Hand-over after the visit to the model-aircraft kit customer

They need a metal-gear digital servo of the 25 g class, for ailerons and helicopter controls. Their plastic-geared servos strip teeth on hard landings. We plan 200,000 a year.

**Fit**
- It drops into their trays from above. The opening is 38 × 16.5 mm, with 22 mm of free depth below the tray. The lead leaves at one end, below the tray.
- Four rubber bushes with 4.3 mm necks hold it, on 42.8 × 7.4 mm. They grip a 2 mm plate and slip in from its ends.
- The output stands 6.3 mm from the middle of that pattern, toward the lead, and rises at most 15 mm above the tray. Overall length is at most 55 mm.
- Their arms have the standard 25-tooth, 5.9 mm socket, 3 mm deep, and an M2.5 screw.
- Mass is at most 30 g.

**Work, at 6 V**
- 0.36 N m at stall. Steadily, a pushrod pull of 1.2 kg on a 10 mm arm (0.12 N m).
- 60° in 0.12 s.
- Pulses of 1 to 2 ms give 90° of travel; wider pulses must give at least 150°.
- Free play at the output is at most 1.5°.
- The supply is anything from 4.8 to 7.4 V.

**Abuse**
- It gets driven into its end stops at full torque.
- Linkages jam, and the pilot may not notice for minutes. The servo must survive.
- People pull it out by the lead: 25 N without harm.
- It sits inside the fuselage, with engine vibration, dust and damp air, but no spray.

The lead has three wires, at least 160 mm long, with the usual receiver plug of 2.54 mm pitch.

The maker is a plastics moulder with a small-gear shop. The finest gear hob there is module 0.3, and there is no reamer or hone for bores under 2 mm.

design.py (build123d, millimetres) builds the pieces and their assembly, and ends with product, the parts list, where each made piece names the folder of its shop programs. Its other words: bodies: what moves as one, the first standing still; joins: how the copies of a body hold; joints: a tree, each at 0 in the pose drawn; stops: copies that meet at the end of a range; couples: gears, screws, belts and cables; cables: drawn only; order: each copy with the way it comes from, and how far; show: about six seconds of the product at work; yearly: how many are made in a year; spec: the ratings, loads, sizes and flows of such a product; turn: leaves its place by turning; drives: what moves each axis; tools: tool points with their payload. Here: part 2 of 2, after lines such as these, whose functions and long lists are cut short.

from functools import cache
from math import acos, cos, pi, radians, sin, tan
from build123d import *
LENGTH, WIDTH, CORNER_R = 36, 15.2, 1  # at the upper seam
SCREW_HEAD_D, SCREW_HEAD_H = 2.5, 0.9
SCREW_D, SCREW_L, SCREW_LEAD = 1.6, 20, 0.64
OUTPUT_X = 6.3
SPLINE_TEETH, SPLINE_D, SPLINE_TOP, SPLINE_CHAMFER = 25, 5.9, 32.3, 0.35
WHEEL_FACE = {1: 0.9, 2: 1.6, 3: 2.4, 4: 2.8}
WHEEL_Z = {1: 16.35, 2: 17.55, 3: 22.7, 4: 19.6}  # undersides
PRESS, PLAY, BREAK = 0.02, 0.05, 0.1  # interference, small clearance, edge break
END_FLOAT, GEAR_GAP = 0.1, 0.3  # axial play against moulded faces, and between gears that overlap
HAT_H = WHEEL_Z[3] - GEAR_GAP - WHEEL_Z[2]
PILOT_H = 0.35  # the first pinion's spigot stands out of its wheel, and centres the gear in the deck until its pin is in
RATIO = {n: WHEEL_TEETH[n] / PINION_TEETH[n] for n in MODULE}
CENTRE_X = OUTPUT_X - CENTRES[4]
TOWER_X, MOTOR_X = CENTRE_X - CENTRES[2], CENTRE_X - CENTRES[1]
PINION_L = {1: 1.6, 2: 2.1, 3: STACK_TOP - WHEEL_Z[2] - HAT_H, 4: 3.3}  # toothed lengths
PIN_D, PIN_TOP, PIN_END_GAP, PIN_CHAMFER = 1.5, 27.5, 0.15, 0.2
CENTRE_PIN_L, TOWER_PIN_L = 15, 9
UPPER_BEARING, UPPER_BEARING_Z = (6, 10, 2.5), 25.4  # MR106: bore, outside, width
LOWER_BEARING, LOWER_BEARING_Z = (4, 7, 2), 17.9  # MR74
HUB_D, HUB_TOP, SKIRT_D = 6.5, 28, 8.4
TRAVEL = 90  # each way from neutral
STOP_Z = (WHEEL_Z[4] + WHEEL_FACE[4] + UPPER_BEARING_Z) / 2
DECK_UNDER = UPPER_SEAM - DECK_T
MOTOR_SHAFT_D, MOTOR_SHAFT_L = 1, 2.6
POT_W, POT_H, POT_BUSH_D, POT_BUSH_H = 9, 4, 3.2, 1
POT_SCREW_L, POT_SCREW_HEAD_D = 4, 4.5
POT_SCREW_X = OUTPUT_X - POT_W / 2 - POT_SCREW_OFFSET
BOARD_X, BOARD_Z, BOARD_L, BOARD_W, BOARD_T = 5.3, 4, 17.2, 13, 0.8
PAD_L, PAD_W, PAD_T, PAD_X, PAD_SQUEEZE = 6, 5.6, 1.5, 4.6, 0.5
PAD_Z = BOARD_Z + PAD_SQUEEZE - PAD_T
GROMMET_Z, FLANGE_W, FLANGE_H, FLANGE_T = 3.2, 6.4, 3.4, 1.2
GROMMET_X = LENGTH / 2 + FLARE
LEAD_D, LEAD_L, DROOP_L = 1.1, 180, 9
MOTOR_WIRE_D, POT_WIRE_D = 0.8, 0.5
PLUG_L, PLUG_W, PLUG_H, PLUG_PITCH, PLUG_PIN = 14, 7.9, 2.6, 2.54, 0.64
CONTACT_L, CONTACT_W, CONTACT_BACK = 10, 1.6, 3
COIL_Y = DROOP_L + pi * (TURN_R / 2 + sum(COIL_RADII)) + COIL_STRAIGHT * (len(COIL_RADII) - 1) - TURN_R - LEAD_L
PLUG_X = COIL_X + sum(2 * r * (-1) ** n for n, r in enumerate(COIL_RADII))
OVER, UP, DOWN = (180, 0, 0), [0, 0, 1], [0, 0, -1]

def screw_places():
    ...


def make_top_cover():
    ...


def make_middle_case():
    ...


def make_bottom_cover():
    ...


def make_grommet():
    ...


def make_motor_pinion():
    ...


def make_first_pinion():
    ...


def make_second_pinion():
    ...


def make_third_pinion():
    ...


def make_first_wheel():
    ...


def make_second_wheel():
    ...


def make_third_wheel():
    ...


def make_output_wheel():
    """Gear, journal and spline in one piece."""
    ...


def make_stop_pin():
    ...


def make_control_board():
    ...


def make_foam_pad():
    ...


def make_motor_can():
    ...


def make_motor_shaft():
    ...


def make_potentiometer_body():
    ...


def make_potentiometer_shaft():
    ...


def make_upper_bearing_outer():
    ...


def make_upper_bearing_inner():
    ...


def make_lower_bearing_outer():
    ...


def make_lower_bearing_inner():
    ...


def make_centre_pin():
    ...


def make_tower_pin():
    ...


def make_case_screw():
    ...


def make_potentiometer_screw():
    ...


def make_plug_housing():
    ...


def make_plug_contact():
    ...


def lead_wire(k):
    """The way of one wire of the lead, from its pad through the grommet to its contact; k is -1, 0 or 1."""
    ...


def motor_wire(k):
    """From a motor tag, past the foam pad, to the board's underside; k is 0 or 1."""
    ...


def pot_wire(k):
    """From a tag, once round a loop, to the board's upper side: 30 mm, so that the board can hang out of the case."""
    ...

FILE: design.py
if __name__ == "__main__":
    case_screw, contact = make_case_screw(), make_plug_contact()
    assembly = Compound(children=[
        Location((0, 0, 0)) * make_middle_case(),  # Middle case-1
        Location((0, 0, 0)) * make_top_cover(),  # Top cover-1
        Location((0, 0, 0)) * make_bottom_cover(),  # Bottom cover-1
        *[place * Location((0, 0, SCREW_HEAD_H), OVER) * case_screw for place in screw_places()],  # Case screw
        Location((GROMMET_X, 0, GROMMET_Z)) * make_grommet(),  # Grommet-1
        Location((MOTOR_X, 0, DECK_UNDER)) * make_motor_can(),  # Motor can-1
        Location((MOTOR_X, 0, DECK_UNDER)) * make_motor_shaft(),  # Motor shaft-1
        Location((MOTOR_X, 0, DECK_UNDER + MOTOR_SHAFT_L - PINION_L[1]), OVER) * make_motor_pinion(),  # Motor pinion-1
        Location((CENTRE_X, 0, PIN_TOP)) * make_centre_pin(),  # Centre pin-1
        Location((TOWER_X, 0, PIN_TOP)) * make_tower_pin(),  # Tower pin-1
        Location((CENTRE_X, 0, WHEEL_Z[1])) * make_first_wheel(),  # First wheel-1
        Location((CENTRE_X, 0, WHEEL_Z[1] + WHEEL_FACE[1]), OVER) * make_first_pinion(),  # First pinion-1
        Location((TOWER_X, 0, WHEEL_Z[2])) * make_second_wheel(),  # Second wheel-1
        Location((TOWER_X, 0, WHEEL_Z[2] + HAT_H), OVER) * make_second_pinion(),  # Second pinion-1
        Location((CENTRE_X, 0, WHEEL_Z[3] + WHEEL_FACE[3]), OVER) * make_third_wheel(),  # Third wheel-1
        Location((CENTRE_X, 0, WHEEL_Z[3])) * make_third_pinion(),  # Third pinion-1
        Location((OUTPUT_X, 0, WHEEL_Z[4])) * make_output_wheel(),  # Output wheel-1
        Location((OUTPUT_X + HUB_D / 2, 0, STOP_Z), (0, 90, 0)) * make_stop_pin(),  # Stop pin-1
        Location((OUTPUT_X, 0, UPPER_BEARING_Z)) * make_upper_bearing_outer(),  # Upper bearing outer-1
        Location((OUTPUT_X, 0, UPPER_BEARING_Z)) * make_upper_bearing_inner(),  # Upper bearing inner-1
        Location((OUTPUT_X, 0, LOWER_BEARING_Z)) * make_lower_bearing_outer(),  # Lower bearing outer-1
        Location((OUTPUT_X, 0, LOWER_BEARING_Z)) * make_lower_bearing_inner(),  # Lower bearing inner-1
        Location((OUTPUT_X, 0, DECK_UNDER)) * make_potentiometer_body(),  # Potentiometer body-1
        Location((OUTPUT_X, 0, DECK_UNDER)) * make_potentiometer_shaft(),  # Potentiometer shaft-1
        Location((POT_SCREW_X, 0, DECK_UNDER - POT_H), OVER) * make_potentiometer_screw(),  # Potentiometer screw-1
        Location((BOARD_X, 0, BOARD_Z)) * make_control_board(),  # Control board-1
        Location((PAD_X, 0, PAD_Z)) * make_foam_pad(),  # Foam pad-1
        Location((PLUG_X, COIL_Y, PLUG_H / 2), (0, 0, 90)) * make_plug_housing(),  # Plug housing-1
        *[Location((PLUG_X + k * PLUG_PITCH, COIL_Y + CONTACT_BACK, PLUG_H / 2), (0, 0, 90)) * contact for k in (-1, 0, 1)],  # Plug contact
    ])

NYLON = {"material": "PA6-GF30", "finish": "#17171b plastic"}
PINION_STEEL = {"material": "case-hardening steel 16MnCr5", "finish": "steel"}
BRASS = {"material": "brass C360", "finish": "brass"}
MOTOR = "brushed DC motor 12 x 12, knurled shaft 1, 6 V, 16000 rpm, 6.3 ohm, 2.8 mN m at 0.9 A"
POT = "servo potentiometer 9 mm, 5k linear, 220 deg, split flatted shaft 2"
PLUG = "JR servo plug, 3 sockets at 2.54, 7.4 V 3 A"


def bearing(name, sizes, grams):
    return {"bought": f"ball bearing {name}, {' x '.join(map(str, sizes))}, open", "material": "bearing steel", "finish": "ground steel", "grams": grams}


def self_tapping(length):
    return [{"male": True, "d": SCREW_D, "pitch": -SCREW_LEAD, "from": [0, 0, 0], "to": [0, 0, -length]}]


def spindle(name, x, z, **more):
    return {"name": name, "type": "hinge", "on": "case", "moves": name, "at": [x, 0, z], "axis": UP, **more}


def put(*copies, way=None, travel=15):
    return {"put": list(copies), **({"from": way, "travel": travel} if way else {})}


product = {
    "name": "Metal-gear digital servo, 25 g",
    "yearly": 200000,
    "pieces": {
        "Top cover": {"folder": "top_cover", **NYLON},
        "Middle case": {"folder": "middle_case", **NYLON},
        "Bottom cover": {"folder": "bottom_cover", **NYLON},
        "Grommet": {"folder": "grommet", "material": "TPE", "finish": "black rubber"},
        "Motor pinion": {"folder": "motor_pinion", **BRASS},
        "First wheel": {"folder": "first_wheel", "material": "aluminium 7075-T6", "finish": "aluminium"},
        "First pinion": {"folder": "first_pinion", **BRASS},
        "Second wheel": {"folder": "second_wheel", **BRASS},
        "Second pinion": {"folder": "second_pinion", **PINION_STEEL},
        "Third wheel": {"folder": "third_wheel", "material": "alloy steel 42CrMo4", "finish": "steel"},
        "Third pinion": {"folder": "third_pinion", **PINION_STEEL},
        "Output wheel": {"folder": "output_wheel", "material": "sintered steel", "finish": "#6f6b66 steel"},
        "Stop pin": {"folder": "stop_pin", "material": "bolt steel 23MnB4", "finish": "steel"},
        "Control board": {"folder": "control_board", "material": "FR4", "finish": "green plastic"},
        "Foam pad": {"folder": "foam_pad", "material": "foam", "finish": "dark grey foam"},
        "Motor can": {"bought": MOTOR, "material": "steel", "finish": "zinc steel", "grams": 6.4},
        "Motor shaft": {"bought": MOTOR, "material": "steel", "finish": "steel", "grams": 0.1},
        "Potentiometer body": {"bought": POT, "material": "PBT", "finish": "#2c5a9a plastic", "grams": 0.7},
        "Potentiometer shaft": {"bought": POT, "material": "brass", "finish": "brass", "grams": 0.3},
        "Upper bearing outer": bearing("MR106", UPPER_BEARING, 0.38),
        "Upper bearing inner": bearing("MR106", UPPER_BEARING, 0.18),
        "Lower bearing outer": bearing("MR74", LOWER_BEARING, 0.16),
        "Lower bearing inner": bearing("MR74", LOWER_BEARING, 0.07),
        "Centre pin": {"bought": f"hardened ground dowel pin {PIN_D} h5 x {CENTRE_PIN_L}, 60 HRC", "material": "bearing steel", "finish": "ground steel", "grams": 0.21},
        "Tower pin": {"bought": f"hardened ground dowel pin {PIN_D} h5 x {TOWER_PIN_L}, 60 HRC", "material": "bearing steel", "finish": "ground steel", "grams": 0.12},
        "Case screw": {"bought": f"pan-head screw for plastics {SCREW_D} x {SCREW_L}, cross recess PH0, black zinc", "material": "steel", "finish": "blackened steel",
                       "grams": 0.3, "threads": self_tapping(SCREW_L)},
        "Potentiometer screw": {"bought": f"flange-head screw for plastics {SCREW_D} x {POT_SCREW_L}, cross recess PH0, zinc", "material": "steel", "finish": "zinc steel",
                                "grams": 0.1, "threads": self_tapping(POT_SCREW_L)},
        "Plug housing": {"bought": PLUG, "material": "PA6", "finish": "black plastic", "grams": 0.2},
        "Plug contact": {"bought": PLUG, "material": "brass", "finish": "gold", "grams": 0.07},
    },
    "bodies": {
        "case": ["Middle case-1"],
        "output": ["Output wheel-1", "Stop pin-1", "Upper bearing inner-1", "Lower bearing outer-1", "Potentiometer shaft-1"],
        "third gear": ["Third wheel-1", "Third pinion-1"],
        "second gear": ["Second wheel-1", "Second pinion-1"],
        "first gear": ["First wheel-1", "First pinion-1"],
        "rotor": ["Motor shaft-1", "Motor pinion-1"],
    },
    "joins": [
        ["Motor pinion-1", "Motor shaft-1", "press"],
        ["First pinion-1", "First wheel-1", "press"],
        ["Second pinion-1", "Second wheel-1", "press"],
        ["Third pinion-1", "Third wheel-1", "press"],
        ["Stop pin-1", "Output wheel-1", "press"],
        ["Lower bearing outer-1", "Output wheel-1", "press"],
        ["Upper bearing outer-1", "Top cover-1", "press"],
        ["Centre pin-1", "Middle case-1", "press"],
        ["Tower pin-1", "Middle case-1", "press"],
        ["Motor can-1", "Middle case-1", "glue"],
        ["Foam pad-1", "Bottom cover-1", "glue"],  # self-adhesive
    ],
    "joints": [
        spindle("output", OUTPUT_X, UPPER_BEARING_Z, range=[-TRAVEL, TRAVEL]),  # from stop to stop; pulses of 1 to 2 ms use half of it
        spindle("third gear", CENTRE_X, WHEEL_Z[3]),
        spindle("second gear", TOWER_X, WHEEL_Z[2] + HAT_H),
        spindle("first gear", CENTRE_X, WHEEL_Z[1]),
        spindle("rotor", MOTOR_X, DECK_UNDER),
    ],
    # The controller stops 5 deg short of the lugs
    "stops": [{"joint": "output", "at": side * TRAVEL, "between": ["Stop pin-1", "Top cover-1"]} for side in (-1, 1)],
    "couples": [
        {"follows": "third gear", "drive": "output", "ratio": -RATIO[4], "between": ["Third pinion-1", "Output wheel-1"]},
        {"follows": "second gear", "drive": "third gear", "ratio": -RATIO[3], "between": ["Second pinion-1", "Third wheel-1"]},
        {"follows": "first gear", "drive": "second gear", "ratio": -RATIO[2], "between": ["First pinion-1", "Second wheel-1"]},
        {"follows": "rotor", "drive": "first gear", "ratio": -RATIO[1], "between": ["Motor pinion-1", "First wheel-1"]},
    ],
    # 2.8 mN m x 185 x 0.7 = 0.36 N m (3.7 kg cm) at stall; 16000 rpm / 185 = 520 deg/s, less the train's drag (0.12 s for 60 deg)
    "drives": [{"joint": "output", "by": ["Motor can-1", "Motor shaft-1"], "rated": 0.12, "peak": 0.36, "speed": 510, "brake": False}],
    # The load is no weight on the spline but a pushrod's pull on the user's arm, 1.2 kg steadily at 10 mm
    "tools": [{"on": "Output wheel-1", "at": [OUTPUT_X, 0, SPLINE_TOP], "payload_kg": 1.2}],
    # Supply: 4.8 to 7.4 V from the receiver, on red and brown (26 AWG) to J1; it feeds the H-bridge Q1 to Q4 (4 A) and the regulator U2.
    # U1 reads the shunt R6 and holds the motor to 0.9 A (5.1 W) on any supply, and to 0.3 A (0.6 W) after 3 s of stall.
    # Logic: 3.3 V from U2, 10 mA, for the microcontroller U1, the gate drivers Q5, Q6 and the potentiometer.
    # Command: 1 to 2 ms pulses on orange to J1 and U1. Motor: from the H-bridge by two 28 AWG wires on the pads of M1; Q3 and Q4 together brake it.
    # Potentiometer: three 32 AWG wires on the pads of RV1, its wiper on an analogue input of U1. No holding brake or stop button: the plug cuts the drive.
    # Each wire's bared end goes through its hole in the board and is soldered there; it is drawn only up to the pad
    "cables": [
        *[{"d": LEAD_D, "finish": f"{colour} plastic", "through": lead_wire(k)} for k, colour in ((-1, "#5a3428"), (0, "#d2321e"), (1, "#f5a41e"))],
        *[{"d": MOTOR_WIRE_D, "finish": f"{colour} plastic", "through": motor_wire(k)} for k, colour in enumerate(("black", "red"))],
        *[{"d": POT_WIRE_D, "finish": f"{colour} plastic", "through": pot_wire(k)} for k, colour in enumerate(("red", "yellow", "green"))],
    ],
    "order": [
        put("Middle case-1"),
        {"group": "first gear", "steps": [put("First wheel-1"), put("First pinion-1", way=UP, travel=4)]},
        {"put": ["@first gear"], "path": [[0, 0, PILOT_H - END_FLOAT + PLAY], [0, -WIDTH, 0]]},  # under the tower's roof, then down into its nest
        put("Centre pin-1", "Tower pin-1", way=UP, travel=18),  # pressed against an anvil under their seats, while the case is empty
        # Motor, potentiometer and lead are soldered to the board on the bench, and the potentiometer is centred with a 1.5 ms pulse;
        # the board hangs under the motor on its wires until the potentiometer's screw is in, then swings in with the grommet
        {"group": "motor", "steps": [put("Motor can-1", "Motor shaft-1"), put("Motor pinion-1", way=UP, travel=4)]},
        put("@motor", way=DOWN, travel=20),
        put("Potentiometer body-1", "Potentiometer shaft-1", way=DOWN, travel=24),
        put("Potentiometer screw-1", way=DOWN),
        {"put": ["Control board-1", "Grommet-1"], "turn": {"at": [BOARD_X - BOARD_L / 2, 0, BOARD_Z], "axis": [0, 1, 0], "angle": 90}, "path": [[0, 0, -3], [-2, 0, 0]]},
        {"group": "lid", "steps": [put("Bottom cover-1"), put("Foam pad-1", way=UP, travel=5)]},
        put("@lid", way=DOWN, travel=8),
        {"group": "second gear", "steps": [put("Second wheel-1"), put("Second pinion-1", way=UP, travel=4)]},
        put("@second gear", way=UP),
        {"group": "output", "steps": [put("Output wheel-1"), put("Stop pin-1", way=[1, 0, 0], travel=7), put("Lower bearing outer-1", "Lower bearing inner-1", way=DOWN, travel=4)]},
        put("@output", way=UP),  # the stop pin points to the lead, in line with the potentiometer's flats
        {"group": "third gear", "steps": [put("Third wheel-1"), put("Third pinion-1", way=DOWN, travel=4)]},
        put("@third gear", way=UP),
        {"group": "cover", "steps": [put("Top cover-1"), put("Upper bearing outer-1", "Upper bearing inner-1", way=DOWN, travel=14)]},
        put("@cover", way=UP, travel=20),
        put(*[f"Case screw-{n}" for n in range(1, 5)], way=DOWN, travel=22),
        # The plug comes crimped on its lead, which is drawn through the stretched grommet before it is soldered
        put("Plug housing-1", *[f"Plug contact-{n}" for n in range(1, 4)], way=UP, travel=5),
    ],
    "show": [
        {"move": {"output": 45}, "seconds": 1},
        {"move": {"output": -45}, "seconds": 1.2},
        {"move": {"output": 80}, "seconds": 1.4},
        {"move": {"output": -80}, "seconds": 1.6},
        {"move": {"output": 0}, "seconds": 1},
    ],
    "spec": {
        "grams": 25.5,
        "volts": 6,
        "watts": 5.4,  # stalled
        "loads": [{"joint": "output", "newton_metres": 0.36}],
    },
}
